Steelworks that store heavy plate need a magnet overhead crane for the plate yard. It lifts single plates, 20 mm thick and up and as much as 3 m wide, between the floor and a roller table. Some plates are about 14 m long and others about 28 m. Two short plates must be picked up and set down independently. A driver rides on the crane and should not have to wait for the load to stop swaying. The yard is indoors, with mill dust.

The building exists. The rails are A100, 32.6 m apart, with their tops 9.0 m over the floor. The columns' inner faces stand 175 mm inside the rail centres. End stops rated 300 kN each meet buffers 1.0 to 1.25 m over the rail. A four-pole 440 V, 60 Hz conductor line runs 350 mm inside one rail and 320 mm below its top.

We build four a year. It is a middle-priced product: uptime counts for more than first cost, but nothing is there for show. The maker is a heavy fabricator with plate cutting up to about 4 m, bending, welding, machining, grinding and painting. Its suppliers cover castings, forgings, drives, electrics, plastics and galvanising.

| Need | Target |
|---|---|
| Load | 12.5 t on a short plate, 25 t in all |
| Magnet pull | at least twice the load |
| Magnet face over the floor, raised | at least 3.5 m |
| Shift of a load along the bridge | at least 3.5 m |
| Speeds: travel, cross, lift | at least 100, 35, 9 m/min |
| Sway in normal starts and stops | at most 150 mm |
| Hold after a power failure | at least 15 min |
| Crane mass; static wheel load | at most 120 t; 250 kN |
| Bridge sag under load | at most span/750 |
| Height over the rail | at most 3.3 m |
| Lifting gear to columns | at least 200 mm |
| Continuous supply | 220 kW |

## Design

**Two plate lengths, two lifting units**

One 28 m beam on one hoist would serve the long plates, but it could not set down two short ones separately. I use two 13.4 m spreader beams in line, each with its own trolley and six magnets at 2.6 m pitch. One beam takes a 14 m plate and both take a 28 m one.

A beam with its magnets and guide posts weighs about 10 t by estimate, so a hoist lifts 22.5 t, or 221 kN. With a 12 t trolley, each unit puts 34.5 t on the bridge.

**Magnets for a 20 mm plate**

Each magnet has a 1800 x 40 mm centre pole, two 2200 x 20 mm outer poles and a 20 mm yoke, all in S235. The flux splits in two at the centre pole, so the yoke and a 20 mm plate carry the same density as the pole. At 1.0 T, B²A/2µ0 gives 28.6 kN on the centre pole and 23.4 kN on the outer ones, 52 kN in all. A magnet's share of 12.5 t is 20.4 kN.

The coil is potted aluminium strip over a stainless shield. Four chains carry each magnet, so that it can lie flat on an uneven plate. The 2.2 m magnets leave 0.4 m of a 3 m wide plate free at each edge, which bends under 0.1 mm.

**A bridge that is also the walkway**

Plate girders with separate walkways would need added bracing against the twist from a cab and switchgear on one side. I choose two closed boxes, 2.3 m deep and 1.2 m over the webs, with 8 mm webs and 12 mm flanges in S355. The top flange is the walkway and the trolley rail stands over the inner web.

One girder has I = 5.65e10 mm⁴. Two loads of 169 kN, 7.05 m each side of the middle, bend it 16 mm. That is far inside the limit of 43 mm. The depth also makes the box a passage: each diaphragm has a 1400 x 700 mm opening, and the rear girder carries the cables.

The girder ends are notched to 0.6 m deep, and to 0.16 m where they rest on the end carriages, with the bogies and travel drives below. Sixteen M24 bolts and four 25 mm dowels hold each corner. The dowels square the bridge and take the shear.

**Eight wheels, not four**

With one trolley fully out and the other in, one rail carries about 75 t. Two wheels would see 368 kN each, over the limit. Four wheels in two pivoted bogies see 184 kN on average. Even with all 10 t of cab, walkways and switchgear on one corner, a wheel sees 208 kN.

The outer wheel of each bogie is driven by 18.5 kW through 29:1. At 1760 rpm and 630 mm diameter that gives 120 m/min. The four drives push with 35 kN, which stops 132 t from 2 m/s in 7.5 m, so a striker slows the bridge 8 m before its stop. Two 75 kJ buffers absorb the 129 kJ of a loaded crane at 70% of full speed.

**Trolleys sunk between the girders**

A trolley frame set over its 400 mm wheels would bring the crane to 3.6 m over the rail. I hang the frame between the girders instead. It is welded from 200 x 400 x 8 mm hollow section. At worst 85 kN a side enters a cross beam 1.63 m from the wheel line: 139 kN m, or 140 MPa, where S355 yields at 355 MPa. Fatigue at its welds must be worked out before release.

Two 3 kW drives through 55:1 give 40 m/min and 8.4 kN. Bars bolted on under the girder's flange keep the trolley on its rails if a beam snags.

**Hoist**

Two drums on one reducer wind four rope ends, reeved 2:1, so eight falls carry 27.6 kN each. The 16 mm rope breaks at about 179 kN. Sheaves are 20 rope diameters across. At the lower limit three turns stay on each side of a drum.

The drums need 4 x 27.6 kN x 0.266 m = 29.4 kN m, against a reducer rated 50 kN m. The 45 kW motor through 96:1 lifts 236 kN at 10.3 m/min, which would still cover a beam of 11 t. The 940 N m brake holds 3.1 times the 306 N m that the load puts on the motor shaft.

**Stopping the sway**

Hanging on ropes 8.9 m long, a beam would swing 2 x 0.27/9.81 x 8.9 m = 0.49 m when the bridge starts. So two 400 mm posts, pinned to each beam, slide in sleeves on the trolley. At the lower limit the upper slide ring and the lower bush are still 0.72 m apart, centre to centre. Their play lets the beam move 22 mm. Below its pins the beam can roll a little and the magnets hang on short chains, which adds about 2 x 0.27/9.81 x 2.04 m = 112 mm.

The posts are ground and run in acetal. The bushes are split, so they are changed with the post in place. One pin of each beam floats in a slot, so an error in the posts' spacing does not make them bind.

**Made from short plates, finished after welding**

At four cranes a year nothing repays a mould or a die. Webs and flanges are cut in lengths under 4 m and butt-welded, and the main boxes have staggered splices. Frames and railings are sawn section.

Welding moves seats, so bearing seats and machine pads keep 0.4 mm of stock and are ground afterwards. Wheel and drum bearings sit in turned cartridges that bolt into these seats. Axles and pins, apart from the bought load pins, are 42CrMo4. Wheels, gearmotors, reducers, bearings, buffers, chains and electrics are bought.

**Power, cables and a failed supply**

Eight cabinets stand on a gangway behind the rear girder. Cables enter that girder through a port, run along trays and reach the trolleys by festoon. A 36 mm cable hangs from each trolley and coils round a cone in a basket on the beam, which saves a driven reel.

A 216 V, 120 Ah battery takes over the magnets when the mains fail. Stop buttons open two contactors in series and set every brake, while the magnets stay fed.

**Assembly and service**

Carriages with bogies go on the rails first, then each girder followed by its platforms, then the cab and cabinets. Each trolley is lowered on, and its hold-down bars follow. Then its beam is pinned to the posts and the magnets hung. Ropes and cables go in last. With the trolley on jacks, a wheel rolls out once its end gate, bearing housings and bearings are off, and on a driven wheel the gearmotor too.

**Check against the brief**

- Load: not shown yet; each hoist has 236 kN against 221 kN. The margin is 7% on an estimate, so the beams must be weighed and, if over 11.5 t, lightened.
- Magnet pull: 2.5 times the load at 1.0 T; to be tested on 20 mm plate, also stacked, as the converters' current must be set to lift only one.
- Magnet face: met, 4.0 m (least 3.5).
- Shift: met, 3.7 m (least 3.5) with the outer trolley stops moved, both for one unit when the other stands clear and for the two closed up.
- Speeds: met, 120, 40 and 10.3 m/min (least 100, 35 and 9).
- Sway: about 135 mm with a full load, close to the limit of 150 mm. The same 35 kN would give an empty crane about 158 mm, so the travel inverter must hold every normal start and stop to 0.27 m/s²; to be tested.
- Hold: 174 A from 120 Ah is 41 min on paper and perhaps half that at such a rate; to be tested.
- Mass: 98 t by the first estimate, about 107 t with every stiffener, deck and guard, which the loads above allow for; met on either figure (most 120 t), to be weighed.
- Wheel load: met, 208 kN (most 250).
- Sag: met, 16 mm (most 43).
- Height: met, 2.9 m (most 3.3), at the stop button on the trolley's handrail.
- Columns: met at their faces, 275 mm (least 200). Missed at their base plates, where a magnet on the floor passes at 100 mm and can swing against them. The outer trolley stops and their slow-down vanes must move 200 mm inward and the rails be cut back to suit: that gives 300 mm, more than the sway, with 100 mm over for the buffers' give and for base plates larger than drawn, and leaves one unit 3.7 m of shift. The end of a 14 m plate still passes at 50 mm, so near the floor the driver must hold it further in.
- Supply: met once the crane is up to speed. Hoists at load take 84 kW, magnets and auxiliaries 42 kW, and travel and cross motion about 31 kW at 1% rolling resistance: 157 kW before electrical losses. Peaks while everything accelerates go above 220 kW for some seconds; the buyer must still say whether the supply bears their 420 A.
- Stops and conductor line: met; the buffer heads stand 1.02 to 1.22 m over the rail, and the collector runs 350 mm inside it and 320 mm below its top.
- Mill dust: bearings are sealed and cabinet air is filtered, but the greased posts lack wipers. Each bush retainer needs one before release.
- Cost: not costed.

Weak spots, with what they still need: a plate that covers fewer magnets must be lighter by 2.1 t for each one missed. The controller must stop a lift when load pins and flux coils show too much weight for the magnets that hold. The buffers do not cover full speed, so the slow-down switches matter; each end carriage has its own, in case one fails. The drums are open and the girders have no inner handrail, so people go up there only with the crane locked off. A lock stops no fall, so each girder needs an inner handrail clear of the passing wheel boxes, with a gate to each trolley, and each drum a guard. The inner handrails, drum guards, moved trolley stops, post wipers and the controller's new duty are not in the model below yet; the first four and the fatigue sums hold up its release, the last the first lift.

design.py (build123d, millimetres) builds the pieces and their assembly, and ends with product, the parts list, where each made piece names the folder of its shop programs. Its other words: bodies: what moves as one, the first standing still; joins: how the copies of a body hold; joints: a tree, each at 0 in the pose drawn; stops: copies that meet at the end of a range; couples: gears, screws, belts and cables; followers: pushed along until they touch; cables: drawn only; order: each copy with the way it comes from, and how far; show: about six seconds of the product at work; stands: false if it is held, hung or bolted down; mounted: what a wall, door or bench holds; carries: the load of its use; yearly: how many are made in a year; spec: the ratings, loads, sizes and flows of such a product; drives: what moves each axis; tools: tool points with their payload; tolerances: datums, sizes and fits that matter, by piece. Part 1 of 6:

FILE: design.py
"""Twin-beam magnet overhead crane, 25 t (12.5 + 12.5 t), on three bays of its runway.

X runs along the bridge, Y along the runway, Z up from the floor of the plate yard.
Plates lie about z = 0, sawn lengths rise from z = 0, turned pieces have z as their axis.
"""
import math
from collections import defaultdict
from types import SimpleNamespace as Sizes

from build123d import *


X, Y, Z = Vector(1, 0, 0), Vector(0, 1, 0), Vector(0, 0, 1)
BOTH = (-1, 1)


def row(count, pitch):
    """Evenly spaced places about zero."""
    return [(k - (count - 1) / 2) * pitch for k in range(count)]


def grid(xs, ys):
    return [(x, y) for x in xs for y in ys]


def bolt_circle(diameter, count=4):
    turns = [2 * math.pi * (k + 0.5) / count for k in range(count)]
    return [(diameter / 2 * math.cos(a), diameter / 2 * math.sin(a)) for a in turns]


# Fasteners and fits
CLEAR = {3: 3.2, 6: 6.6, 8: 9, 10: 11, 12: 14, 16: 18, 20: 22, 24: 26}
PITCH = {3: 0.5, 6: 1, 8: 1.25, 10: 1.5, 12: 1.75, 16: 2, 20: 2.5, 24: 3}
HEX_HEAD = {6: (10, 4), 8: (13, 5.3), 10: (16, 6.4), 12: (18, 7.5), 16: (24, 10), 20: (30, 12.5), 24: (36, 15)}  # ISO 4017
LEAD_IN = 1
SEAT_STOCK = 0.4  # a side, on seats and pads that are ground after welding
CUT_PLAY = 0.8  # the guide posts' pins, which must let the beam tilt
SEAT_PLAY = 0.08  # spigots and pins in seats that are finished in line after welding
BEARING_GRIP = 0.036  # m5 seat, ground
COUPLING_GRIP = 0.02  # m6 in H7, keyed and put on warm
HUB_GRIP = 0.09  # wheels are pressed, and coupling hubs shrunk hot, onto ground seats
KEY_GRIP = 0.03  # P9 keyway
SLIP = 0.02  # h6 in a hollow shaft
WELD_GAP = 0.2  # across a hole that is cut to suit the piece welded into it
KEEPER = Sizes(length=140, width=40, t=10, bolt=16, pitch=100, bite=10, slot=10.5)  # DIN 15058 axle keeper
UNIT_FOOT = Sizes(bolt=8, pitch=160, t=8)  # two-bolt foot of sensors and boxes

# Runway, which belongs to the building
SPAN = 32600
RAIL_Z = 9000  # over the yard floor
BAY, BAYS = 12500, 3  # the runway goes on beyond these bays
RUNWAY_RAIL = Sizes(head=100, foot=200, height=95)  # DIN 536 A100
RUNWAY_Y = 850  # middle of the bay in which the bridge stands
RUNWAY = Sizes(height=1700, width=500, web=12, flange=22, panels=6, short_ribs=4, rib=400, ledge=380)
COLUMN = Sizes(width=350, depth=800, web=14, flange=26, plate=30, height=RAIL_Z - RUNWAY_RAIL.height - RUNWAY.height)  # the leg under the runway
ROOF_LEG = Sizes(x=1170, depth=860, width=600, height=13000, ribs=(3600, 3950, 4600, 6850, 9700, 10300, 10650, 12300))  # it goes on to the roof
LACING = Sizes(width=150, stem=100, t=12, y=280, rise=900, struts=(2650, 5450), knots=(1250, 4050, 6850))  # tees that meet on the roof leg at the knots
CONDUCTOR = Sizes(x=15950, z=8680, pitch=70)
TRAVEL = 13000  # each way from the middle of the runway
RUNWAY_STOP = Sizes(foot=900, t=40, face=300, face_t=25)
# Two strikers stand ahead of each stop: the first slows the bridge to a creep, the second stops it
STRIKER = Sizes(ahead=(8000, 500), foot=150, pad=(100, 200), finger=(420, 450), upright=(570, 690), tip=10430, arm=(10540, 10600), t=20)
TARGET = Sizes(width=500, height=700, t=6, z=10350)  # faces a laser

# Box girders; webs and flanges are butt-welded from plates that fit the cutting table
GIRDER_TOP, GIRDER_BOTTOM = 10500, 8200
GIRDER_IN, GIRDER_OUT = 2000, 3200  # faces of the webs
GIRDER_Y = (GIRDER_IN + GIRDER_OUT) / 2
FLANGE = Sizes(width=1300, t=12)
FLANGE_EDGE = GIRDER_Y + FLANGE.width / 2
TOP_FLANGE = Sizes(length=3680, count=9)
BOTTOM_FLANGE = Sizes(length=3860, count=8)
WEB = Sizes(length=1950, count=15, t=8, height=GIRDER_TOP - GIRDER_BOTTOM - 2 * FLANGE.t, z=(GIRDER_TOP + GIRDER_BOTTOM) / 2)
GIRDER_END = TOP_FLANGE.length * TOP_FLANGE.count / 2
GIRDER_ROOM = GIRDER_OUT - GIRDER_IN - 2 * WEB.t
NOTCH = Sizes(x=BOTTOM_FLANGE.length * BOTTOM_FLANGE.count / 2, z=9900, radius=400, width=GIRDER_OUT - GIRDER_IN)
DIAPHRAGM = Sizes(count=19, pitch=1650, t=8, gap=40, manhole=(700, 1400), corner=200)
STIFFENER = Sizes(leg=75, wall=6, length=6000, count=5, levels=(-100, 600), notch=100)
FLANGE_STIFFENER = Sizes(length=5300, count=5)  # halves the width of the compression flange
MANHOLE = Sizes(x=8.5 * DIAPHRAGM.pitch, y=2480, size=600, corner=150, cover=700, t=5, bolt=8, holes=grid(row(2, 640), row(3, 320)))  # in the rear girder
INSIDE_LADDER = Sizes(z=8380, length=2100, rungs=7)
CABLE_WAY = Sizes(length=800, height=80, z=8350)  # slot in diaphragms, notch plates and two web plates
LINER = Sizes(t=3, width=20)
PORT = (CABLE_WAY.height + 2 * LINER.t, CABLE_WAY.length + 2 * LINER.t)
TRAY = Sizes(width=730, t=3)
DOUBLER = Sizes(length=840, t=12)  # carries the shear over the seat
BACKER = Sizes(t=10, width=100, length=750, z=8420)  # inside the web at each platform bracket
LIFTING_EYE = Sizes(x=10300, z=10180, base=220, height=90, radius=70, t=20, bore=60)
INNER_EYE_Z = 10090  # a second eye, on the inner web, under the trolley's way
EYE_TIE = Sizes(height=520, t=10)  # from web to web between the two eyes
JOINT_ROWS = row(2, 1400)
SITE_JOINT = Sizes(width=1500, t=20, pad=360, pad_t=30, bolt=24, holes=grid(JOINT_ROWS, (-140, -70, 70, 140)))
# Dowels square the bridge and carry the shear; their holes are reamed through plate and pad at the trial assembly
DOWEL = Sizes(d=25, grip=0.04, length=45, holes=grid(JOINT_ROWS, (0,)))

# End carriages and bogies
CARRIAGE = Sizes(length=2800, count=3, width=400, flange=440, flange_t=12, web_t=10, web=3300, bottom=NOTCH.z, top=10310)  # the webs' splices lie 500 from the flanges'
CARRIAGE_END = CARRIAGE.length * CARRIAGE.count / 2
CARRIAGE_Z = (CARRIAGE.top + CARRIAGE.bottom) / 2
CARRIAGE_ROOM = CARRIAGE.top - CARRIAGE.bottom - 2 * CARRIAGE.flange_t
JOINT_X = SPAN / 2 - CARRIAGE.width / 2 - SITE_JOINT.pad_t - SITE_JOINT.t  # where the webs meet the joint plate
SEAT_Z = CARRIAGE.top + SITE_JOINT.pad_t  # where the girder rests
BUFFER_PLATE = Sizes(width=900, height=460, t=20, z=10120)
BRIDGE_BUFFER = Sizes(d=200, head=50, length=400, plunger=100, flange=280, flange_t=20, cylinder=140, depth=420, bolt=16, holes=bolt_circle(240))
STEP = Sizes(width=880, length=700, t=12, laser=(-320, 220), switch=(320, -150), beacon=(80, 250))
CARRIAGE_DUCT = Sizes(w=80, h=80, wall=3, length=3600, x=-245)
BOGIE = Sizes(y=3000, wheelbase=1300, length=2100, bottom=9120, top=9700, t=12, roof_z=9680, rib_y=270, pin=100, pin_z=9550)
PIVOT_LUG = Sizes(base=390, radius=120, t=40, gap=1)  # one under each web of the carriage
LUG_TIE = Sizes(height=180, t=20)
PIVOT_BOSS = Sizes(d=158, bore=110, length=CARRIAGE.width - CARRIAGE.web_t - PIVOT_LUG.t - 2 * PIVOT_LUG.gap)
PIVOT_BUSH = Sizes(d=120, length=80, grip=0.07, play=0.1)
GUARD = Sizes(top=9740, shoulder=9590, bottom=9090, sweep=9015, widths=(630, 330, 140), window=((150, 9600), (80, 9230)), t=12)

# Cartridges for sealed spherical roller bearings: heavy for drums, large for bridge wheels, small for trolley wheels
HEAVY = Sizes(name="Heavy", bore=130, outer=230, width=75, collar=152, end=120, seal=150, seal_width=12,
              spigot=270, play=SEAT_PLAY, body=265, flange=346, circle=310, bolt=16, plate=25, rim=20)
LARGE = Sizes(name="Large", bore=100, outer=180, width=55, collar=122, end=90, seal=110, seal_width=12,
              spigot=220, play=SEAT_PLAY, body=215, flange=298, circle=260, bolt=16, plate=20, rim=20)
SMALL = Sizes(name="Small", bore=70, outer=125, width=38, collar=88, end=60, seal=80, seal_width=8,
              spigot=160, play=SEAT_PLAY, body=155, flange=218, circle=190, bolt=12, plate=25, rim=15)
BEARING_SET, BEARING_RELIEF, SEAL_LIP = 5, 4, 3
HOUSING_SHOULDER = 8
END_FLOAT = 0.5  # behind each outer ring, for the spacing of welded cheeks
SLOT_PLAY = 4  # round a shaft in the slot through which it comes out

# Wheel sets and their gearmotors; keys to DIN 6885 as (width, height, length, depth in the shaft), two opposite ones in each gearmotor
BRIDGE_WHEEL = Sizes(name="Bridge", d=630, flange=680, width=170, groove=120, hub=200, seat=110, key=(28, 16, 140, 10), room=200,
                     bearing=LARGE, drive="Travel", reach=335, end_key=(25, 14, 140, 9))
TROLLEY_WHEEL = Sizes(name="Trolley", d=400, flange=440, width=110, groove=70, hub=140, seat=80, key=(22, 14, 90, 9), room=140,
                      bearing=SMALL, drive="Traverse", reach=285, end_key=(18, 11, 125, 7))
KEY_SET = 8  # from a shaft's end to its key
# Gear shafts count from the output; a stage is (ratio, place of its teeth along the shafts)
GEARMOTOR = {
    "Travel": Sizes(z=185, radius=200, thick=300, wall=15, motor=360, stator=520, cowl=260, lug=(250, 260), lug_t=30, bolt=24, boss=60,
                    nose=430, shafts=(0, 170, 285), journals=(120, 55, 40, 40), stages=((3.6, (30, 120)), (3.1, (135, 195)))),
    "Traverse": Sizes(z=140, radius=110, thick=180, wall=10, motor=200, stator=280, cowl=170, lug=(170, 160), lug_t=20, bolt=16, boss=40,
                      nose=340, shafts=(0, 105, 177, 230), journals=(90, 30, 20, 20), stages=((4.2, (20, 70)), (3.85, (80, 115)), (3.4, (125, 150)))),
}
BEVEL = Sizes(ratio=2.6, pinion=60, toe=0.7, back=25, z=190)  # first stage of a travel drive, whose motor lies along the bogie, in the girder's notch
END_BOLT = Sizes(size=20, length=45, web=15, thread=35, drilled=42)  # DIN 332 centre thread; draws the hollow shaft onto the axle

# Walkways, platforms, ladders
POST = Sizes(w=50, h=50, wall=3, length=1350, foot=80, knees=(520, 920))  # foot: what a platform's post reaches further down
TOP_RAIL, KNEE_RAIL = Sizes(d=50, wall=2.5), Sizes(d=28, wall=2)
TOE = Sizes(h=100, t=6)
WALKWAY = Sizes(posts=17, length=5360, count=5, drop=120, toe=60, end_start=14210, end_length=2350, end_posts=(25, 1200, 2290))
PLATFORM = Sizes(length=2650, t=5, z=8810, x=13100, posts=(25, 750, 2180, 2625), drop=40)
# Widths of a corner's platform and of the gangway at the switchgear
LANDING = Sizes(width=1100, bracket="Platform bracket", end="Return", end_rail=940)
GANGWAY = Sizes(width=1400, bracket="Gangway bracket", end="End", end_rail=1220)
STRINGER = Sizes(w=50, h=100, wall=3)
GIRDER_END_RAIL = Sizes(y=GIRDER_Y - FLANGE.width / 2 + GANGWAY.end_rail / 2, z=SEAT_Z)
BOARDING_GATE = Sizes(length=1140, height=600, z=11000, tube=28, pin=20, sleeve=40, offset=30)
BRACKET = Sizes(root=250, tip=STRINGER.h, t=8)
LADDER = Sizes(x=13820, width=450, stile=(10, 60), length=2800, rung=20, pitch=280, standoff=160)
CLEAT = Sizes(length=120, levels=(8600, 10300))  # holds lamp pipes and walkway posts to the web
HATCH = Sizes(size=620, y=3635)
LID = Sizes(width=700, length=545, t=5, y=3980)  # y: its hinge line
HINGE = Sizes(d=20, pin=10, length=60, pitch=400)

# Boards and lamps; (x, z, length, height) of the boards on the web
SIGNS = {"Owner board": (-7360, 9030, 3000, 1150), "Rating board": (-1770, 8920, 2950, 960),
         "Number board": (3240, 8920, 1500, 960), "Maker board": (9350, 8920, 2000, 960)}
SIGN_T = 2
BATTEN = Sizes(w=30, h=30, wall=3, length=900, inset=250)
SAFETY_BOARD = Sizes(length=750, height=720, count=5, pitch=3720, z=11370)
BEAM_BOARD = (1050, 360)
CONDUIT = Sizes(d=40, wall=4, pitch=1.5, thread=25)  # EN 60423 M40 x 1.5
LAMP = Sizes(d=400, height=600, x=4700, long_pipe=3730, socket=20)  # a pipe tightens on the socket's floor
CROOK = Sizes(x=13050, z=8650, radius=100, drop=710, leg=640)  # a corner lamp hangs from its looped pipe at x and z
LAMP_BOX = Sizes(x=13400, y=4120, length=240, height=300, entry=150)
LAMP_DUCT = Sizes(w=30, h=30, wall=3, length=2000, runs=((14350, 1), (8890, 4), (0, 4), (-8890, 4)))  # runs as (middle, count)
BEACON_PIPE = 450

# Cab
CAB = Sizes(x=13100, length=3300, width=1980, floor=6010, floor_t=6, roof_t=5, t=3)
CAB_HEIGHT = GIRDER_BOTTOM - CAB.roof_t - CAB.floor
CAB_WINDOW = Sizes(size=(800, 1100), at=(-200, -340))
CAB_SCREEN = Sizes(size=(1600, 1700), at=(0, -50))
GLASS = Sizes(t=6, lap=20)
CAB_POST = Sizes(leg=75, wall=6)
COOLER = Sizes(size=(800, 880, 620), z=400, holes=grid((-300, 300), (-350, 350)))
CHAIR = Sizes(x=-800, holes=grid((-200, 200), (-200, 200)))
STOP_BUTTON = Sizes(size=68, holes=grid((0,), (-20, 20)), on_chair=(-440, 395, 640))
BUTTON_PLATE = Sizes(size=(70, 160, 3), button=40)  # on top of a handrail post

# Switchgear behind the rear girder; devices as (width, height, depth)
CABINET = Sizes(width=1000, height=1200, depth=500, lip=50, t=3, radius=4, floor_t=12, y=3240, decks=4, pitch=PLATFORM.length / 2, rim=10)
CABINET_FEET = grid((-440, 440), (200, 420))
CABINET_SLOT = Sizes(size=(900, 90), y=100)
FAN = Sizes(size=340, cutout=292, y=-400, z=290, depth=50, holes=grid(row(2, 316), row(2, 316)))
DOOR = Sizes(edge=460, gap=4, height=1180, t=3, swing=110, stud=(400, -480), strip=30)
DOOR_HINGE = Sizes(d=16, pin=8, length=80, knuckle=40, leaf=40, foot=22, pitch=900)
DOOR_BAR = Sizes(height=40, t=15, length=CABINET.width - 2 * (CABINET.lip + 1))  # over and under the opening; the doors shut on its face and the locks catch behind it
LOCK = Sizes(d=22, flats=20, pitch=1.5, length=18, head=28, head_t=4, plug=14, nut=27, nut_t=5, cam=45, cam_width=19, cam_t=4, at=grid((-50,), (-525, 525)))
TIE_RAIL = Sizes(size=(25, 6), y=-540, depth=62)  # the cables are clipped to it
EARTH = Sizes(at=(160, -480), floor=440, height=30, head=32, main=16, wire=8)
ISOLATOR = Sizes(d=60, hole=64)
DEVICE_X, DEVICE_Z = (-290, 0, 290), 150
BATTERY_DROP = 120  # of its middle under the other devices'
MOUNT = Sizes(width=40, length=860, t=10, ear=8, holes=(100, 150, 200, 250, 350, 400))
DEVICES = {"Main breaker": (210, 280, 150), "Supply fuses": (250, 300, 160), "Drive fuses": (280, 400, 180), "Motion contactor": (200, 220, 200),
           "Control supply": (250, 250, 200), "Travel inverter": (310, 680, 330), "Hoist inverter": (280, 630, 300), "Traverse inverter": (190, 330, 200),
           "Brake contactor": (100, 160, 140), "Magnet converter": (300, 600, 300), "Charger": (250, 400, 200), "Backup supply": (100, 160, 140),
           "Safety relay": (160, 160, 120), "Controller": (240, 160, 140), "Battery": (840, 860, 420)}
BOARD = Sizes(length=160, width=100, t=1.6, holes=grid((-75, 0, 75), (-45, 45)), spacer=10, carrier=(190, 240, 8))
SHELF = Sizes(w=400, h=50, wall=3, length=3500, count=3, z=8310)
FESTOON = Sizes(y=1700, z=10150, size=50, start=800, length=5600, anchor=1000, carriers=2, saddle=100, saddle_z=9900, arm=350, tow=200, drop=600,
                lanes=(-65, -32, 33, 65, 14, -13), cables=(30, 20, 18, 30, 12, 10))

# Trolleys, sunk between the girders
TROLLEY_X = 7700
TRAVERSE = Sizes(inward=2600, outward=1400)  # at the outer stop the end magnet is 275 clear of the columns
FENDER = 7050  # from a trolley's middle to where its buffers meet the other's, with the magnets 600 apart
TROLLEY_RAIL = Sizes(size=60, length=5500, x=TROLLEY_X + (TRAVERSE.outward - TRAVERSE.inward) / 2)
TROLLEY_STOP = Sizes(base=400, height=380, width=100, t=20)
TROLLEY_AXLE_Z = GIRDER_TOP + TROLLEY_RAIL.size + TROLLEY_WHEEL.d / 2
WHEEL_BOX = Sizes(x=3100, length=520, above=250, below=170, deep=540, roof_t=25, sweep=190, t=15, bolts=(-130, 100, 200), lap=10)
# The rail sweep goes on as a knee beside the cross beam, and gussets tie it and the inner cheek to the beam
KNEE = Sizes(t=40, back=130, neck=120, top=145, reach=320, edge=220, foot=180, throat=(40, 250))
CHEEK_GUSSET = Sizes(root=400, tip=215, t=15, levels=(-205, -490))
HOLD_DOWN = Sizes(width=50, height=80, length=460, gap=10, bolt=20, pitch=360)  # reaches under the girder's top flange
GATE_BOLT = Sizes(size=12, length=30, thread=20, drilled=26)
WHEEL_BOX_Y = GIRDER_IN - TROLLEY_WHEEL.room / 2 - SMALL.plate
TROLLEY_BUFFER = Sizes(d=125, length=190, stud=12, stud_length=15)
VANE = Sizes(length=1050, w=100, h=50, wall=3, ahead=1000, gap=10, levels=(10180, 10100))  # its side faces a sensing head, and slows a trolley to a creep ahead of its stop
VANE_SWITCH = Sizes(y=-1750, size=50, height=160)
TROLLEY_TARGET = (200, 320, 6)  # faces the other trolley's laser
GAP_LASER_X = 3500
FRAME = Sizes(w=200, h=400, wall=8, z=10440, side_y=880, tie_x=2110, outrigger=1880, outrigger_y=370)
DECK = Sizes(length=3200, width=1980, t=10, z=10650, rope_slot=(760, 120), rope_hole=44, cable_hole=100, box=(1700, 700), laser=(2700, 750))
SIDE_DECK = Sizes(t=5, z=10620, edge=1930, notch=(2790, 1670), ribs=(375, 1125, 1875, 2625), rib_root=180, rib_tip=30, rib_t=12, gland_y=1080)
TROLLEY_RAILING = Sizes(z=10450, posts=(-1475, -650, 650, 1475), knee=800, toe=3000, toe_gap=12)
BED = Sizes(t=15, outline=[(350, -950), (350, 970), (-1200, 970), (-1200, 170), (-350, 170), (-350, -950)])
PAD_T = 25 - SEAT_STOCK  # the pads under reducer, brake and motor are faced in one setting after welding
PAD_Z = DECK.z + BED.t + PAD_T

# Hoist: 45 kW at 1180 rpm through 96:1 to two drums, reeved 2:1, gives 10.3 m/min
LIFT = (-4160, 200)  # the hard stops
# The geared limit switch slows the hoist, and ends it at +30 and at -4030, where the magnets lie on the floor with slack chains
PLATE_T = 20  # a single plate on the yard floor
ROPE = 16
SHEAVE = Sizes(pitch=320, d=348, width=43, groove=8.5, mouth=28, bore=110, pin=70, bearing=54, room=55)
SHEAVE_SEAT = SHEAVE.bore - 0.04  # P7, as the outer ring turns
SNAP_RING = Sizes(bore=107, d=116, t=2.5, gap=12, groove=2.7, span=48.2)  # WRE 110 in the grooves of an SL04 5014 PP
DRUM = Sizes(x=2600, d=500, wall=20, length=840, flange=600, flange_t=20, pedestal=480, stub=190, disc=305)  # each stub is welded into a flange and a disc
GROOVE = Sizes(root=516, radius=8.5, depth=6, pitch=18, turns=8, spare=2)  # DIN 15061; the sleeves are turned outside, as the lathe can't swing them
ROPE_R = (GROOVE.root + ROPE) / 2
ROPE_CLAMP = Sizes(x=355, length=90, height=35, t=25, bite=13, bolt=12, pitch=56, ways=(X, Y))  # it flattens the rope to its bite; the rope is drawn round
REDUCER = Sizes(wall=20, height=320, width=500, reach=480, foot=36, bolt=24, holes=grid((-288, 288), (-280, 1060)),
                shafts=(0, 350, 650, 900), journals=(140, 90, 65, 55), stages=((4, (-115, 85)), (5, (100, 215)), (4.8, (-210, -130))))
DRUM_Y = -SHEAVE.pitch / 2 - ROPE_R
MOTOR_Y = DRUM_Y + REDUCER.shafts[-1]
HOIST_Z = PAD_Z + REDUCER.height
MOTOR = Sizes(x=-535, height=280, shaft=75, shaft_length=140, foot=35, bolt=20, holes=grid((-558, -190), (-228.5, 228.5)))  # IEC 280S
SHIM = 5  # under the motor, to align it
BRAKE = Sizes(x=-420, drum=315, foot=20, bolt=16, holes=grid((-55, 55), (-250, 250)))  # DIN 15435
REDUCER_PAD = Sizes(length=650, width=120, t=PAD_T, bolt=REDUCER.bolt, holes=[(x, DRUM_Y + y) for x, y in REDUCER.holes])
BRAKE_PAD = Sizes(length=160, width=80, t=PAD_T, bolt=BRAKE.bolt, holes=[(BRAKE.x + x, MOTOR_Y + y) for x, y in BRAKE.holes])
MOTOR_PAD = Sizes(length=500, width=100, t=PAD_T + REDUCER.height - MOTOR.height - SHIM, bolt=MOTOR.bolt, holes=[(MOTOR.x + x, MOTOR_Y + y) for x, y in MOTOR.holes])
HUB = Sizes(d=200, length=200, flange=298, flange_t=30, circle=250, bolt=24, bolts=8, spindle_t=20)
HUB_KEY = (32, 18, 180, 11)
STUB_REACH = 305
SPINDLE = DRUM.x - DRUM.pedestal - STUB_REACH - REDUCER.reach
SHAFT_GUARD = Sizes(start=360, length=840, base=600, top=300, height=520, foot=40, t=2, radius=3, bolt=8, holes=grid(row(2, 644), row(2, 640)))
PEDESTAL = Sizes(base=700, radius=200, gusset=(90, 140), gusset_t=20, gusset_pitch=560)
EQUALISER = Sizes(base=1000, height=250, radius=110, t=20)
DROP = Sizes(x=800, cable=36, lap=620)  # the magnets' cable hangs from a grip, and coils round the cone in the basket as the beam rises

# Sway guides
GUIDE_X = 4630
SLEEVE = Sizes(d=500, wall=10, z=6435, length=4920, collar=880, collar_t=25, flange=560, flange_bore=410, flange_t=25)
SLEEVE_RIB = Sizes(width=100, t=10, chamfer=250, toe=15)
# Sleeves and posts are cold-drawn cylinder tube; the posts are ground, and run bare and greased
GUIDE_POST = Sizes(d=400, wall=8, ground=399.8, z=6150, length=4950, foot=440, cap_t=20, vent=60)
WEAR_RING = Sizes(t=25, layers=2, retainer=10, play=1, split=2, bore_play=5, bolt=20, bolts=6, circle=490, top_circle=320)
RING_SEAT = Sizes(gland=450, hub=370, play=0.5, end_play=0.5)  # steel seats take the wear rings' side load
BUSH_EAR = Sizes(width=30, height=12, root=7, notch=(480, 42), corner=3)  # each half's ear lies in a notch of the gland
CLEVIS = Sizes(z=6010, base=380, radius=100, t=20, lug_t=25, room=32, pin=70, float=15)  # the room lets the beam roll with its load; one pin of each beam floats in a slot
FINAL_LIMIT = Sizes(lift=60, pivot=(52, 130, 45), arm=(190, 180), roller=50, swing=45)  # a post's top lifts the roller from this height on
STOP_TUBE = Sizes(d=450, wall=10, length=GUIDE_POST.z + GUIDE_POST.length + GUIDE_POST.cap_t + LIFT[0] - SLEEVE.z)  # ends the lowering

# Spreader beams
BEAM = Sizes(length=3350, count=4, top=5900, bottom=5150, width=500, flange=520, flange_t=10, web_t=6, rib_t=6)  # the webs' splices lie midway between the flanges'
BEAM_END = BEAM.length * BEAM.count / 2
BEAM_Z = (BEAM.top + BEAM.bottom) / 2
BEAM_ROOM = BEAM.top - BEAM.bottom - 2 * BEAM.flange_t
BLOCK = Sizes(z=6150, base=460, radius=120, t=20)
ROPE_GUARD = 70  # keeps a slack rope in its sheave
DECK_RIB = Sizes(root=150, tip=100, t=8)
BEAM_DECK = Sizes(length=3050, width=1980, t=4, rail=6000, end_rail=1860, posts=6, drop=20, well=480, cable_y=480, lane=860)  # lane: the cables pass outside the basket
TROUGH = Sizes(width=860, height=290, t=4, radius=6, length=(BEAM_DECK.width - BEAM.width) / 2 - TOE.t, relief=12)
LEG = Sizes(x=2200, w=200, h=200, wall=6, length=780, gusset=(100, 300), gusset_t=8)  # the beam parks on trestles
LEG_FOOT = Sizes(w=300, h=200, wall=6, length=1000)
CONE = Sizes(base=1100, top=300, height=850, t=2, hole=30, bend=40)
BASKET = Sizes(d=1500, bar=16, bars=32, height=1200, rings=(8, 400, 800, 1190))
FUSE_BOX_X = -500
BEAM_DUCT = Sizes(w=100, h=100, wall=BEAM_DECK.t, length=2300, y=-180, hole=40)

# Magnets
MAGNET = Sizes(count=6, pitch=2600, length=2200, width=500, height=260, z=3970, t=20, end_t=8, swing=5)
MAGNET_TOP = MAGNET.z + MAGNET.height
POLE = Sizes(height=MAGNET.height - MAGNET.t, core_length=1800, core_t=40)
COIL = Sizes(build=150, height=150, gap=14, lead_x=41, lead_hole=32, hole_x=36)
SHIELD = Sizes(t=8, z=25)
MAGNET_RIB = Sizes(x=165, eye=900, eye_z=60, radius=45, low=25, t=25, hole=29)
SEARCH_COIL = Sizes(build=12, height=30, lead_x=27)  # round the centre pole, inside the main coil
CHAIN = Sizes(wire=19, pitch=100, width=68, links=9, shackle=80, jaw=26, pin=28)
CHAIN_LENGTH = CHAIN.links * CHAIN.pitch + 2 * CHAIN.shackle
CHAIN_LUG = Sizes(y=430, radius=45, tip=10, gap=10)  # gap: it ends clear of the flanges' seams
CHAIN_SLOPE = math.asin((MAGNET_RIB.eye - CHAIN_LUG.y) / CHAIN_LENGTH)
CHAIN_TOP = MAGNET_TOP + MAGNET_RIB.eye_z + CHAIN_LENGTH * math.cos(CHAIN_SLOPE)


# Features and stock shapes that many pieces share

def holes(diameter, centres):
    with Locations(*centres):
        Circle(diameter / 2, mode=Mode.SUBTRACT)


def opening(size, centres, corner=20):
    with Locations(*centres):
        RectangleRounded(*size, corner, mode=Mode.SUBTRACT)


def outline(points, mode=Mode.ADD):
    turn = sum(a[0] * b[1] - b[0] * a[1] for a, b in zip(points, points[1:] + points[:1]))
    Polygon(*(points if turn > 0 else points[::-1]), align=None, mode=mode)


def mirrored(half):
    return half + [(-x, y) for x, y in half[::-1]]


def block(xs, ys, zs, mode=Mode.ADD):
    with Locations((sum(xs) / 2, sum(ys) / 2, sum(zs) / 2)):
        Box(*(abs(b - a) for a, b in (xs, ys, zs)), mode=mode)


def rod(diameter, start, end, mode=Mode.ADD):
    start, end = Vector(start), Vector(end)
    with Locations(Plane((start + end) / 2, z_dir=end - start).location):
        Cylinder(diameter / 2, (end - start).length, mode=mode)


def blind_thread(bolt, mouth, way):
    rod(bolt.size, mouth, mouth + way * bolt.thread, Mode.SUBTRACT)
    rod(round(bolt.size - PITCH[bolt.size], 1), mouth, mouth + way * bolt.drilled, Mode.SUBTRACT)


def plate(length, width, thickness, *drilled):
    with BuildPart() as part:
        with BuildSketch():
            Rectangle(length, width)
            for diameter, centres in drilled:
                holes(diameter, centres)
        extrude(amount=thickness / 2, both=True)
    return part.part


def pierced_plate(length, width, thickness, size, centres, *drilled):
    with BuildPart() as part:
        with BuildSketch():
            Rectangle(length, width)
            opening(size, centres, 35)
            for diameter, places in drilled:
                holes(diameter, places)
        extrude(amount=thickness / 2, both=True)
    return part.part


def shaped_plate(points, thickness, *drilled):
    with BuildPart() as part:
        with BuildSketch():
            outline(points)
            for diameter, centres in drilled:
                holes(diameter, centres)
        extrude(amount=thickness / 2, both=True)
    return part.part


def ring_plate(outer, bore, thickness, *drilled):
    with BuildPart() as part:
        with BuildSketch():
            Circle(outer / 2)
            for diameter, centres in ((bore, [(0, 0)]), *drilled):
                holes(diameter, centres)
        extrude(amount=thickness / 2, both=True)
    return part.part


def lug_outline(base, height, radius):
    """A round head about the origin, with flanks that run tangent to a base at y = -height."""
    angle = math.acos(radius / math.hypot(base / 2, height)) - math.atan2(height, base / 2)
    outline(mirrored([(base / 2, -height), (radius * math.cos(angle), radius * math.sin(angle))]))
    Circle(radius)


def keeper_offset(pin):
    return pin / 2 - KEEPER.bite + KEEPER.width / 2


def lug(base, height, radius, thickness, bore, keeper=0):
    """keeper: how far the keeper's bolts stand from the pin, toward the head."""
    with BuildPart() as part:
        with BuildSketch():
            lug_outline(base, height, radius)
            holes(bore, [(0, 0)])
            if keeper:
                holes(KEEPER.bolt, grid(row(2, KEEPER.pitch), (keeper,)))
        extrude(amount=thickness / 2, both=True)
    return part.part


def tube(section, length):
    with BuildPart() as part:
        with BuildSketch():
            Circle(section.d / 2)
            Circle(section.d / 2 - section.wall, mode=Mode.SUBTRACT)
        extrude(amount=length)
    return part.part


def hollow_section(section, length):
    with BuildPart() as part:
        with BuildSketch():
            RectangleRounded(section.w, section.h, 2 * section.wall)
            RectangleRounded(section.w - 2 * section.wall, section.h - 2 * section.wall, section.wall, mode=Mode.SUBTRACT)
        extrude(amount=length)
    return part.part


def flat_bar(width, height, length):
    with BuildPart() as part:
        with BuildSketch():
            Rectangle(width, height)
        extrude(amount=length)
    return part.part


def round_bar(diameter, length):
    with BuildPart() as part:
        with BuildSketch():
            Circle(diameter / 2)
        extrude(amount=length)
    return part.part


def angle_bar(section, length):
    leg, wall = section.leg, section.wall
    with BuildPart() as part:
        with BuildSketch():
            outline([(0, 0), (leg, 0), (leg, wall), (wall, wall), (wall, leg), (0, leg)])
        extrude(amount=length)
    return part.part


def turned(profile):
    with BuildPart() as part:
        with BuildSketch(Plane.XZ):
            outline(profile)
        revolve(axis=Axis.Z)
    return part.part


def shaft_profile(start, steps):
    """(radius, z) along a shaft of steps (diameter, end), with a lead-in on every outer corner."""
    corners, z = [(0, start)], start
    for diameter, end in steps:
        corners += [(diameter / 2, z), (diameter / 2, end)]
        z = end
    corners.append((0, z))
    points = [corners[0]]
    for before, (r, z), after in zip(corners, corners[1:], corners[2:]):
        if before[0] < r:
            points += [(r - LEAD_IN, z), (r, z + 2 * LEAD_IN)]
        elif after[0] < r:
            points += [(r, z - 2 * LEAD_IN), (r - LEAD_IN, z)]
        else:
            points.append((r, z))
    return points + [corners[-1]]


def keyed_shaft(profile, keyways, opposite=(), end_bolt=False):
    """keyways: (shaft diameter, key, middle) on the +x side; opposite: those on the -x side."""
    with BuildPart() as part:
        with BuildSketch(Plane.XZ):
            outline(profile)
        revolve(axis=Axis.Z)
        for side, cuts in zip(BOTH, (opposite, keyways)):
            for diameter, (width, height, length, depth), middle in cuts:
                with BuildSketch(Plane.YZ.offset(side * (diameter / 2 - depth))):
                    with Locations((0, middle)):
                        SlotOverall(length - KEY_GRIP, width - KEY_GRIP, rotation=90)
                extrude(amount=side * height, mode=Mode.SUBTRACT)
        if end_bolt:
            blind_thread(END_BOLT, Z * profile[-1][1], -Z)
    return part.part


def keyway_top(bore, key):
    return bore / 2 + key[1] - key[3] + 0.4


def keyed_bore(bore, key, zs, sides=(1,)):
    rod(bore, (0, 0, zs[0]), (0, 0, zs[1]), Mode.SUBTRACT)
    for side in sides:
        block((0, side * keyway_top(bore, key)), row(2, key[0]), zs, Mode.SUBTRACT)


def end_key_z(end, key):
    return end - KEY_SET - key[2] / 2


# Fittings on the runway

def make_limit_striker():
    """Reaches over the end carriage; its finger turns the switch's cross lever."""
    s, base = STRIKER, RAIL_Z - RUNWAY_RAIL.height + STRIKER.t
    corners = [(s.foot, base), (s.upright[1], base), (s.upright[1], s.arm[1]), (s.finger[0], s.arm[1]), (s.finger[0], s.tip), (s.finger[1], s.tip),
               (s.finger[1], s.arm[0]), (s.upright[0], s.arm[0]), (s.upright[0], base + 80), (s.foot, base + 80)]
    return shaped_plate([(x, z - RAIL_Z) for x, z in corners], s.t)


def make_striker_foot():
    return plate(*STRIKER.pad, STRIKER.t)


def make_laser_target():
    return plate(TARGET.width, TARGET.height, TARGET.t)


# Girders

def make_top_flange():
    return plate(TOP_FLANGE.length, FLANGE.width, FLANGE.t)


def make_manhole_flange():
    """An end length of the rear girder's top flange; x points to the girder's end."""
    x, y = MANHOLE.x - GIRDER_END + TOP_FLANGE.length / 2, MANHOLE.y - GIRDER_Y
    with BuildPart() as part:
        with BuildSketch():
            Rectangle(TOP_FLANGE.length, FLANGE.width)
            opening((MANHOLE.size, MANHOLE.size), [(x, y)], MANHOLE.corner)
            holes(MANHOLE.bolt, [(x + u, y + v) for u, v in MANHOLE.holes])
        extrude(amount=FLANGE.t / 2, both=True)
    return part.part


def make_manhole_cover():
    with BuildPart() as part:
        with BuildSketch():
            RectangleRounded(MANHOLE.cover, MANHOLE.cover, 30)
            holes(CLEAR[MANHOLE.bolt], MANHOLE.holes)
        extrude(amount=MANHOLE.t / 2, both=True)
    return part.part


def make_bottom_flange():
    return plate(BOTTOM_FLANGE.length, FLANGE.width, FLANGE.t)


def make_web_plate():
    return plate(WEB.height, WEB.length, WEB.t)


def make_ported_web_plate():
    return pierced_plate(WEB.height, WEB.length, WEB.t, PORT, [(CABLE_WAY.z - WEB.z, 0)])


def make_end_web_plate():
    start = WEB.length * WEB.count / 2
    top, notch, seat = WEB.height / 2, NOTCH.z + FLANGE.t - WEB.z, SEAT_Z + SITE_JOINT.t - WEB.z
    back, joint, end = NOTCH.x - FLANGE.t - start, JOINT_X - start, GIRDER_END - start
    with BuildPart() as part:
        with BuildSketch() as sketch:
            outline([(-top, 0), (-top, back), (notch, back), (notch, joint), (seat, joint), (seat, end), (top, end), (top, 0)])
            fillet(sketch.vertices().sort_by_distance((notch, back, 0))[0], NOTCH.radius + FLANGE.t)
        extrude(amount=WEB.t / 2, both=True)
    return part.part


NOTCH_LEGS = (NOTCH.z - GIRDER_BOTTOM, JOINT_X - NOTCH.x + FLANGE.t)  # outside lengths
NOTCH_SLOT = CABLE_WAY.z - GIRDER_BOTTOM - FLANGE.t


def make_notch_plate():
    """The flange that is rolled round the notch; x runs up from the bottom flange."""
    (rise, reach), t = NOTCH_LEGS, FLANGE.t
    with BuildPart() as part:
        with BuildSketch(Plane.XZ) as sketch:
            outline([(0, 0), (rise, 0), (rise, reach), (rise - t, reach), (rise - t, t), (0, t)])
            fillet(sketch.vertices().sort_by_distance((rise - t, t, 0))[0], NOTCH.radius)
            fillet(sketch.vertices().sort_by_distance((rise, 0, 0))[0], NOTCH.radius + t)
        extrude(amount=NOTCH.width / 2, both=True)
        with BuildSketch():
            with Locations((NOTCH_SLOT, 0)):
                RectangleRounded(*PORT, 35)
        extrude(amount=t, mode=Mode.SUBTRACT)
    return part.part


def make_diaphragm():
    """It stops short of the bottom flange, which carries the tension."""
    with BuildPart() as part:
        with BuildSketch():
            with Locations((DIAPHRAGM.gap / 2, 0)):
                Rectangle(WEB.height - DIAPHRAGM.gap, GIRDER_ROOM)
            opening(DIAPHRAGM.manhole[::-1], [(0, 0)], DIAPHRAGM.corner)
            opening((CABLE_WAY.height, CABLE_WAY.length), [(CABLE_WAY.z - WEB.z, 0)], 35)
            opening((STIFFENER.notch, 2 * STIFFENER.notch), grid([z - STIFFENER.leg / 2 for z in STIFFENER.levels], row(2, GIRDER_ROOM)))
            opening((2 * STIFFENER.notch, STIFFENER.notch), [(WEB.height / 2, 0)])
        extrude(amount=DIAPHRAGM.t / 2, both=True)
    return part.part


def make_web_stiffener():
    return angle_bar(STIFFENER, STIFFENER.length)


def make_flange_stiffener():
    return angle_bar(STIFFENER, FLANGE_STIFFENER.length)


def make_joint_plate():
    half = SITE_JOINT.width / 2
    return shaped_plate(mirrored([(half, NOTCH.z - CARRIAGE_Z), (half, SEAT_Z - CARRIAGE_Z)]), SITE_JOINT.t, (CLEAR[SITE_JOINT.bolt], SITE_JOINT.holes), (DOWEL.d, DOWEL.holes))


def make_seat_plate():
    half = SITE_JOINT.width / 2
    return shaped_plate(mirrored([(half, JOINT_X - SPAN / 2), (half, GIRDER_END - SPAN / 2)]), SITE_JOINT.t, (CLEAR[SITE_JOINT.bolt], SITE_JOINT.holes), (DOWEL.d, DOWEL.holes))


NOSE_HEIGHT = GIRDER_TOP - FLANGE.t - SEAT_Z - SITE_JOINT.t


def make_nose_plate():
    return plate(GIRDER_ROOM, NOSE_HEIGHT, WEB.t)


def make_nose_doubler():
    return plate(DOUBLER.length, NOSE_HEIGHT, DOUBLER.t)


def make_bracket_backer():
    return flat_bar(BACKER.t, BACKER.width, BACKER.length)


def make_cable_tray():
    return plate(DIAPHRAGM.pitch - DIAPHRAGM.t, TRAY.width, TRAY.t)


def make_lifting_eye():
    return lug(LIFTING_EYE.base, LIFTING_EYE.height, LIFTING_EYE.radius, LIFTING_EYE.t, LIFTING_EYE.bore)


def make_eye_tie():
    with BuildPart() as part:
        with BuildSketch():
            Rectangle(EYE_TIE.height, GIRDER_ROOM)
            opening((2 * STIFFENER.notch, STIFFENER.notch), [(EYE_TIE.height / 2, 0)])
        extrude(amount=EYE_TIE.t / 2, both=True)
    return part.part


def make_limit_vane():
    return hollow_section(VANE, VANE.length)


def make_trolley_rail():
    return flat_bar(TROLLEY_RAIL.size, TROLLEY_RAIL.size, TROLLEY_RAIL.length)


def make_trolley_stop():
    s = TROLLEY_STOP
    return shaped_plate([(0, 0), (s.base, 0), (s.base, 30), (60, s.height), (0, s.height)], s.t)


def make_stop_face():
    return plate(TROLLEY_STOP.width, TROLLEY_STOP.height, TROLLEY_STOP.t)


# End carriages and bogies

def make_carriage_flange():
    return plate(CARRIAGE.length, CARRIAGE.flange, CARRIAGE.flange_t)


MIDDLE_WEB = 2 * (CARRIAGE_END - CARRIAGE.web)


def make_carriage_web():
    return plate(CARRIAGE.web, CARRIAGE_ROOM, CARRIAGE.web_t)


def make_carriage_middle_web():
    return plate(MIDDLE_WEB, CARRIAGE_ROOM, CARRIAGE.web_t)


def make_carriage_diaphragm():
    return plate(CARRIAGE.width - 2 * CARRIAGE.web_t, CARRIAGE_ROOM, CARRIAGE.web_t, (100, [(0, 0)]))


def make_joint_pad():
    return plate(SITE_JOINT.width, SITE_JOINT.pad, SITE_JOINT.pad_t, (SITE_JOINT.bolt, SITE_JOINT.holes), (DOWEL.d, DOWEL.holes))


def make_buffer_plate():
    return plate(BUFFER_PLATE.width, BUFFER_PLATE.height, BUFFER_PLATE.t, (BRIDGE_BUFFER.cylinder + 2, [(0, 0)]), (BRIDGE_BUFFER.bolt, BRIDGE_BUFFER.holes))


def foot_holes(centre):
    return [(centre[0] + x, centre[1]) for x in row(2, UNIT_FOOT.pitch)]


def make_carriage_step():
    return plate(STEP.width, STEP.length, STEP.t, (UNIT_FOOT.bolt, foot_holes(STEP.laser) + foot_holes(STEP.switch)))


def make_carriage_duct():
    return hollow_section(CARRIAGE_DUCT, CARRIAGE_DUCT.length)


def make_pivot_lug(stock=0):
    """stock: what the cut plate keeps in its bore, a side."""
    return lug(PIVOT_LUG.base, CARRIAGE.bottom - BOGIE.pin_z, PIVOT_LUG.radius, PIVOT_LUG.t, BOGIE.pin - 2 * stock, keeper_offset(BOGIE.pin))


def make_lug_tie():
    return plate(PIVOT_BOSS.length + 2 * PIVOT_LUG.gap, LUG_TIE.height, LUG_TIE.t)


BOSS_OUTSIDE = shaft_profile(-PIVOT_BOSS.length / 2, [(PIVOT_BOSS.d, PIVOT_BOSS.length / 2)])[1:-1]
BOSS_SEAT = [(r, PIVOT_BOSS.length / 2 - depth) for r, depth in
             ((PIVOT_BUSH.d / 2 + LEAD_IN, 0), (PIVOT_BUSH.d / 2, 2 * LEAD_IN), (PIVOT_BUSH.d / 2, PIVOT_BUSH.length), (PIVOT_BOSS.bore / 2, PIVOT_BUSH.length))]


def make_pivot_boss():
    return turned(BOSS_OUTSIDE + BOSS_SEAT + [(r, -z) for r, z in BOSS_SEAT[::-1]])


def cartridge_seat(size, slot_angle, x=0, stock=0):
    """The shaft comes in through a slot on the unloaded side, and the housing closes it. stock: what the cut plate keeps in the seat, a side."""
    holes(size.spigot - 2 * stock, [(x, 0)])
    holes(size.bolt, [(x + u, v) for u, v in bolt_circle(size.circle)])
    with Locations(Location((x, 0, 0), (0, 0, slot_angle))):
        Rectangle(2 * size.spigot, size.collar + SLOT_PLAY, align=(Align.MIN, Align.CENTER), mode=Mode.SUBTRACT)


BRIDGE_AXLE_Z = RAIL_Z + BRIDGE_WHEEL.d / 2
BOGIE_RIB = BOGIE.roof_z - BOGIE.t / 2 - BOGIE.bottom


def make_bogie_side(stock=0):
    """The two sides are welded on mandrels, and their seats then ground in line, parallel to the pivot."""
    half = BOGIE.length / 2
    with BuildPart() as part:
        with BuildSketch():
            outline(mirrored([(half, BOGIE.bottom - BRIDGE_AXLE_Z), (half, BOGIE.top - BRIDGE_AXLE_Z)]))
            holes(PIVOT_BOSS.d + WELD_GAP, [(0, BOGIE.pin_z - BRIDGE_AXLE_Z)])
            for x in row(2, BOGIE.wheelbase):
                cartridge_seat(LARGE, -90, x, stock)
        extrude(amount=LARGE.plate / 2, both=True)
    return part.part


def make_bogie_roof():
    return plate(BOGIE.length, BRIDGE_WHEEL.room, BOGIE.t)


def make_bogie_rib():
    return plate(BRIDGE_WHEEL.room, BOGIE_RIB, BOGIE.t)


def make_wheel_guard():
    """Closes the bogie's end; its tongue sweeps the rail."""
    wide, narrow, tongue = (w / 2 for w in GUARD.widths)
    edge = [(wide, GUARD.top), (wide, GUARD.shoulder), (narrow, GUARD.bottom), (tongue, GUARD.bottom), (tongue, GUARD.sweep)]
    with BuildPart() as part:
        with BuildSketch():
            outline(mirrored([(x, z - RAIL_Z) for x, z in edge]))
        extrude(amount=GUARD.t / 2, both=True)
        with BuildSketch() as window:
            outline(mirrored([(x, z - RAIL_Z) for x, z in GUARD.window]))
            fillet(window.vertices(), 50)
        extrude(amount=GUARD.t, both=True, mode=Mode.SUBTRACT)
    return part.part


def pin_profile(diameter, grip):
    return shaft_profile(-grip / 2 - 5, [(diameter, grip / 2 + 25)])


def kept_pin(nominal, diameter, grip):
    """A pin through lugs that are grip wide, with the slot for its keeper."""
    with BuildPart() as part:
        add(turned(pin_profile(diameter, grip)))
        block((nominal / 2 - KEEPER.bite, nominal), (-nominal, nominal), (grip / 2, grip / 2 + KEEPER.slot), Mode.SUBTRACT)
    return part.part


PIVOT_GRIP = PIVOT_BOSS.length + 2 * (PIVOT_LUG.gap + PIVOT_LUG.t)
BLOCK_GRIP = SHEAVE.pitch + SHEAVE.room + 2 * BLOCK.t
CLEVIS_GRIP = CLEVIS.room + 2 * CLEVIS.t
EQUALISER_GRIP = SHEAVE.room + 2 * EQUALISER.t
SHEAVE_PIN = SHEAVE.pin - 0.04  # slides through the inner rings, which stand still
CHEEK_BORE = SHEAVE_PIN + SEAT_PLAY  # bored in line after welding
LOAD_PIN_BORE = SHEAVE.pin + 0.2  # ground singly, with the play that the welding jig needs


def make_bogie_pin():
    return kept_pin(BOGIE.pin, BOGIE.pin - SEAT_PLAY, PIVOT_GRIP)


def make_keeper_plate():
    return plate(KEEPER.length, KEEPER.width, KEEPER.t, (CLEAR[KEEPER.bolt], grid(row(2, KEEPER.pitch), (0,))))


def torque_boss_length(wheel):
    return GEARMOTOR[wheel.drive].z - wheel.room / 2 - wheel.bearing.plate


def torque_boss(wheel):
    gear = GEARMOTOR[wheel.drive]
    return tube(Sizes(d=gear.boss, wall=(gear.boss - gear.bolt) / 2), torque_boss_length(wheel))


def make_travel_torque_boss():
    return torque_boss(BRIDGE_WHEEL)


def make_traverse_torque_boss():
    return torque_boss(TROLLEY_WHEEL)


# Axles and bearing housings

def housing_length(size):
    return BEARING_SET + size.width + BEARING_RELIEF + size.seal_width + SEAL_LIP


def housing_outside(size):
    return shaft_profile(0, [(size.spigot - size.play, size.plate), (size.flange, size.plate + size.rim), (size.body, housing_length(size))])[1:-1]


def housing_inside(size, through):
    """From the mouth inward: bearing seat H7, shoulder, relief and, where the shaft comes through, the seal's seat."""
    seat, shoulder = size.outer / 2, BEARING_SET + size.width + END_FLOAT
    floor, relief = shoulder - END_FLOAT + BEARING_RELIEF, seat - HOUSING_SHOULDER
    points = [(seat + LEAD_IN, 0), (seat, 2 * LEAD_IN), (seat, shoulder), (relief, shoulder), (relief, floor)]
    if not through:
        return points + [(0, floor), (0, housing_length(size))]
    seal, lip = size.seal / 2, size.end / 2 + 2
    return points + [(seal + LEAD_IN / 2, floor), (seal, floor + LEAD_IN), (seal, floor + size.seal_width), (lip, floor + size.seal_width), (lip, housing_length(size))]


def housing(size, through):
    with BuildPart() as part:
        with BuildSketch(Plane.XZ):
            outline(housing_outside(size) + housing_inside(size, through)[::-1])
        revolve(axis=Axis.Z)
        with Locations(*bolt_circle(size.circle)):
            Hole(CLEAR[size.bolt] / 2)
    return part.part


def make_heavy_closed_housing():
    return housing(HEAVY, False)


def make_heavy_open_housing():
    return housing(HEAVY, True)


def make_large_closed_housing():
    return housing(LARGE, False)


def make_large_open_housing():
    return housing(LARGE, True)


def make_small_closed_housing():
    return housing(SMALL, False)


def make_small_open_housing():
    return housing(SMALL, True)


def axle_profile(wheel, driven):
    size = wheel.bearing
    shoulder, journal = wheel.room / 2 + BEARING_SET, size.bore + BEARING_GRIP
    steps = [(journal, -shoulder), (size.collar, -wheel.width / 2), (wheel.seat + HUB_GRIP, shoulder), (journal, shoulder + size.width)]
    return shaft_profile(-shoulder - size.width, steps + [(size.end - SLIP, wheel.reach)] * driven)


def axle_keyways(wheel, driven):
    return [(wheel.seat, wheel.key, 0)] + [(wheel.bearing.end, wheel.end_key, end_key_z(wheel.reach, wheel.end_key))] * driven


def drive_axle(wheel):
    keyways = axle_keyways(wheel, True)
    return keyed_shaft(axle_profile(wheel, True), keyways, keyways[1:], end_bolt=True)


def make_bridge_idle_axle():
    return keyed_shaft(axle_profile(BRIDGE_WHEEL, False), axle_keyways(BRIDGE_WHEEL, False))


def make_bridge_drive_axle():
    return drive_axle(BRIDGE_WHEEL)


def make_trolley_idle_axle():
    return keyed_shaft(axle_profile(TROLLEY_WHEEL, False), axle_keyways(TROLLEY_WHEEL, False))


def make_trolley_drive_axle():
    return drive_axle(TROLLEY_WHEEL)


# Handrails, platforms, ladders, boards

def make_handrail_post():
    return hollow_section(POST, POST.length)


def make_platform_post():
    return hollow_section(POST, POST.length + POST.foot)


def make_walkway_top_rail():
    return tube(TOP_RAIL, WALKWAY.length)


def make_walkway_knee_rail():
    return tube(KNEE_RAIL, WALKWAY.length)


def make_walkway_toe_board():
    return flat_bar(TOE.t, WALKWAY.toe, WALKWAY.length)


def make_corner_top_rail():
    return tube(TOP_RAIL, WALKWAY.end_length)


def make_corner_knee_rail():
    return tube(KNEE_RAIL, WALKWAY.end_length)


def make_corner_toe_board():
    return flat_bar(TOE.t, WALKWAY.toe, WALKWAY.end_length)


def make_platform_top_rail():
    return tube(TOP_RAIL, PLATFORM.length)


def make_platform_knee_rail():
    return tube(KNEE_RAIL, PLATFORM.length)


def make_platform_toe_board():
    return flat_bar(TOE.t, TOE.h, PLATFORM.length)


def make_return_top_rail():
    return tube(TOP_RAIL, LANDING.end_rail)


def make_return_knee_rail():
    return tube(KNEE_RAIL, LANDING.end_rail)


def make_return_toe_board():
    return flat_bar(TOE.t, TOE.h, LANDING.end_rail)


def make_end_top_rail():
    return tube(TOP_RAIL, GANGWAY.end_rail)


def make_end_knee_rail():
    return tube(KNEE_RAIL, GANGWAY.end_rail)


def make_end_toe_board():
    return flat_bar(TOE.t, TOE.h, GANGWAY.end_rail)


def make_platform_stringer():
    return hollow_section(STRINGER, PLATFORM.length)

def make_return_stringer():
    return hollow_section(STRINGER, LANDING.width - STRINGER.w)


def make_end_stringer():
    return hollow_section(STRINGER, GANGWAY.width - STRINGER.w)


def make_platform_deck():
    return plate(PLATFORM.length, LANDING.width, PLATFORM.t)


GANGWAY_Y = GIRDER_OUT + GANGWAY.width / 2


def make_hatch_deck():
    return pierced_plate(PLATFORM.length, GANGWAY.width, PLATFORM.t, (HATCH.size, HATCH.size),
                         [(LADDER.x - PLATFORM.x - PLATFORM.length / 2, HATCH.y - GANGWAY_Y)])


def make_hatch_lid():
    return pierced_plate(LID.width, LID.length, LID.t, (140, 72), [(0, 100 - LID.length / 2)])


def make_cabinet_deck():
    places, back = row(2, CABINET.pitch), CABINET.y - GANGWAY_Y
    return pierced_plate(PLATFORM.length, GANGWAY.width, PLATFORM.t, CABINET_SLOT.size, grid(places, (back + CABINET_SLOT.y,)),
                         (CLEAR[8], [(x + u, back + v) for x in places for u, v in CABINET_FEET]))


def bracket_plate(kind):
    reach = kind.width - STRINGER.w
    return shaped_plate([(0, 0), (reach, 0), (reach, -BRACKET.tip), (0, -BRACKET.root)], BRACKET.t)


def make_platform_bracket():
    return bracket_plate(LANDING)


def make_gangway_bracket():
    return bracket_plate(GANGWAY)


def make_button_plate():
    return plate(*BUTTON_PLATE.size, (CLEAR[6], [(x, BUTTON_PLATE.button + y) for x, y in STOP_BUTTON.holes]))


def make_cleat():
    return hollow_section(POST, CLEAT.length)


def make_post_cleat():
    return hollow_section(STRINGER, CLEAT.length)


LADDER_REACH = LADDER.standoff + LADDER.stile[1] / 2


def make_ladder_bracket():
    return plate(LADDER_REACH, CLEAT.length, LADDER.stile[0])


def make_ladder_stile():
    return flat_bar(*LADDER.stile, LADDER.length)


def make_girder_stile():
    return flat_bar(*LADDER.stile, INSIDE_LADDER.length)


def make_ladder_rung():
    return round_bar(LADDER.rung, LADDER.width)


def make_owner_board():
    return plate(*SIGNS["Owner board"][2:], SIGN_T)


def make_rating_board():
    return plate(*SIGNS["Rating board"][2:], SIGN_T)


def make_number_board():
    return plate(*SIGNS["Number board"][2:], SIGN_T)


def make_maker_board():
    return plate(*SIGNS["Maker board"][2:], SIGN_T)


def make_safety_board():
    return plate(SAFETY_BOARD.length, SAFETY_BOARD.height, SIGN_T)


def make_beam_board():
    return plate(*BEAM_BOARD, SIGN_T)


def make_lamp_duct():
    return hollow_section(LAMP_DUCT, LAMP_DUCT.length)


def make_board_batten():
    return hollow_section(BATTEN, BATTEN.length)


def make_long_lamp_pipe():
    return tube(CONDUIT, LAMP.long_pipe)


def make_lamp_crook():
    """It rises from the lamp at the origin, and loops over toward +x."""
    c = CROOK
    with BuildPart() as part:
        with BuildLine(Plane.XZ):
            rise = Line((0, 0), (0, c.drop))
            loop = CenterArc((c.radius, c.drop), c.radius, 0, 180)
            Line(loop @ 0, rise @ 1 + (2 * c.radius, -c.leg))
        with BuildSketch():
            Circle(CONDUIT.d / 2)
            Circle(CONDUIT.d / 2 - CONDUIT.wall, mode=Mode.SUBTRACT)
        sweep()
    return part.part


def make_beacon_pipe():
    return tube(CONDUIT, BEACON_PIPE)


# Cab and cabinets

CAB_Y = GIRDER_IN + CAB.width / 2


def make_cab_floor():
    return plate(CAB.length, CAB.width, CAB.floor_t, (CLEAR[8], [(CHAIR.x + x, y) for x, y in CHAIR.holes]))


def make_cab_roof():
    return pierced_plate(CAB.length, CAB.width, CAB.roof_t, (HATCH.size, HATCH.size), [(LADDER.x - CAB.x, HATCH.y - CAB_Y)])


def make_cab_wall():
    return plate(CAB.length / 2, CAB_HEIGHT, CAB.t)


def make_cab_window_wall():
    return pierced_plate(CAB.length / 2, CAB_HEIGHT, CAB.t, CAB_WINDOW.size, [CAB_WINDOW.at])


def make_cab_front():
    return pierced_plate(CAB.width - 2 * CAB.t, CAB_HEIGHT, CAB.t, CAB_SCREEN.size, [CAB_SCREEN.at])


def make_cab_back():
    return pierced_plate(CAB.width - 2 * CAB.t, CAB_HEIGHT, CAB.t, (450, 550), [(0, COOLER.z)], (CLEAR[8], [(x, COOLER.z + y) for x, y in COOLER.holes]))


def make_cab_joist():
    return hollow_section(POST, CAB.width)


def make_cab_post():
    return angle_bar(CAB_POST, CAB_HEIGHT)


def fan_cutout(x, y, mode=Mode.ADD):
    with Locations((x, y)):
        RectangleRounded(FAN.cutout, FAN.cutout, 20, mode=mode)
        with Locations(*FAN.holes):
            Circle(CLEAR[6] / 2, mode=mode)


def make_cabinet_shell():
    """Back, sides and two lips of one sheet; the back lies on z = 0."""
    c = CABINET
    with BuildPart() as part:
        with BuildSketch(Plane.XZ):
            with Locations((0, c.depth / 2)):
                RectangleRounded(c.width, c.depth, c.radius + c.t)
                RectangleRounded(c.width - 2 * c.t, c.depth - 2 * c.t, c.radius, mode=Mode.SUBTRACT)
            with Locations((0, c.depth)):
                Rectangle(c.width - 2 * c.lip, 4 * c.t, mode=Mode.SUBTRACT)
        extrude(amount=c.height / 2, both=True)
        with BuildSketch(Plane.YZ.offset(c.width / 2)):
            fan_cutout(FAN.y, FAN.z)
        extrude(amount=-c.t, mode=Mode.SUBTRACT)
    return part.part


def make_cabinet_floor():
    c = CABINET
    return pierced_plate(c.width + 2 * c.rim, c.depth + 2 * c.rim, c.floor_t, CABINET_SLOT.size, [(0, CABINET_SLOT.y - c.depth / 2)],
                         (8, [(x, y - c.depth / 2) for x, y in CABINET_FEET]))
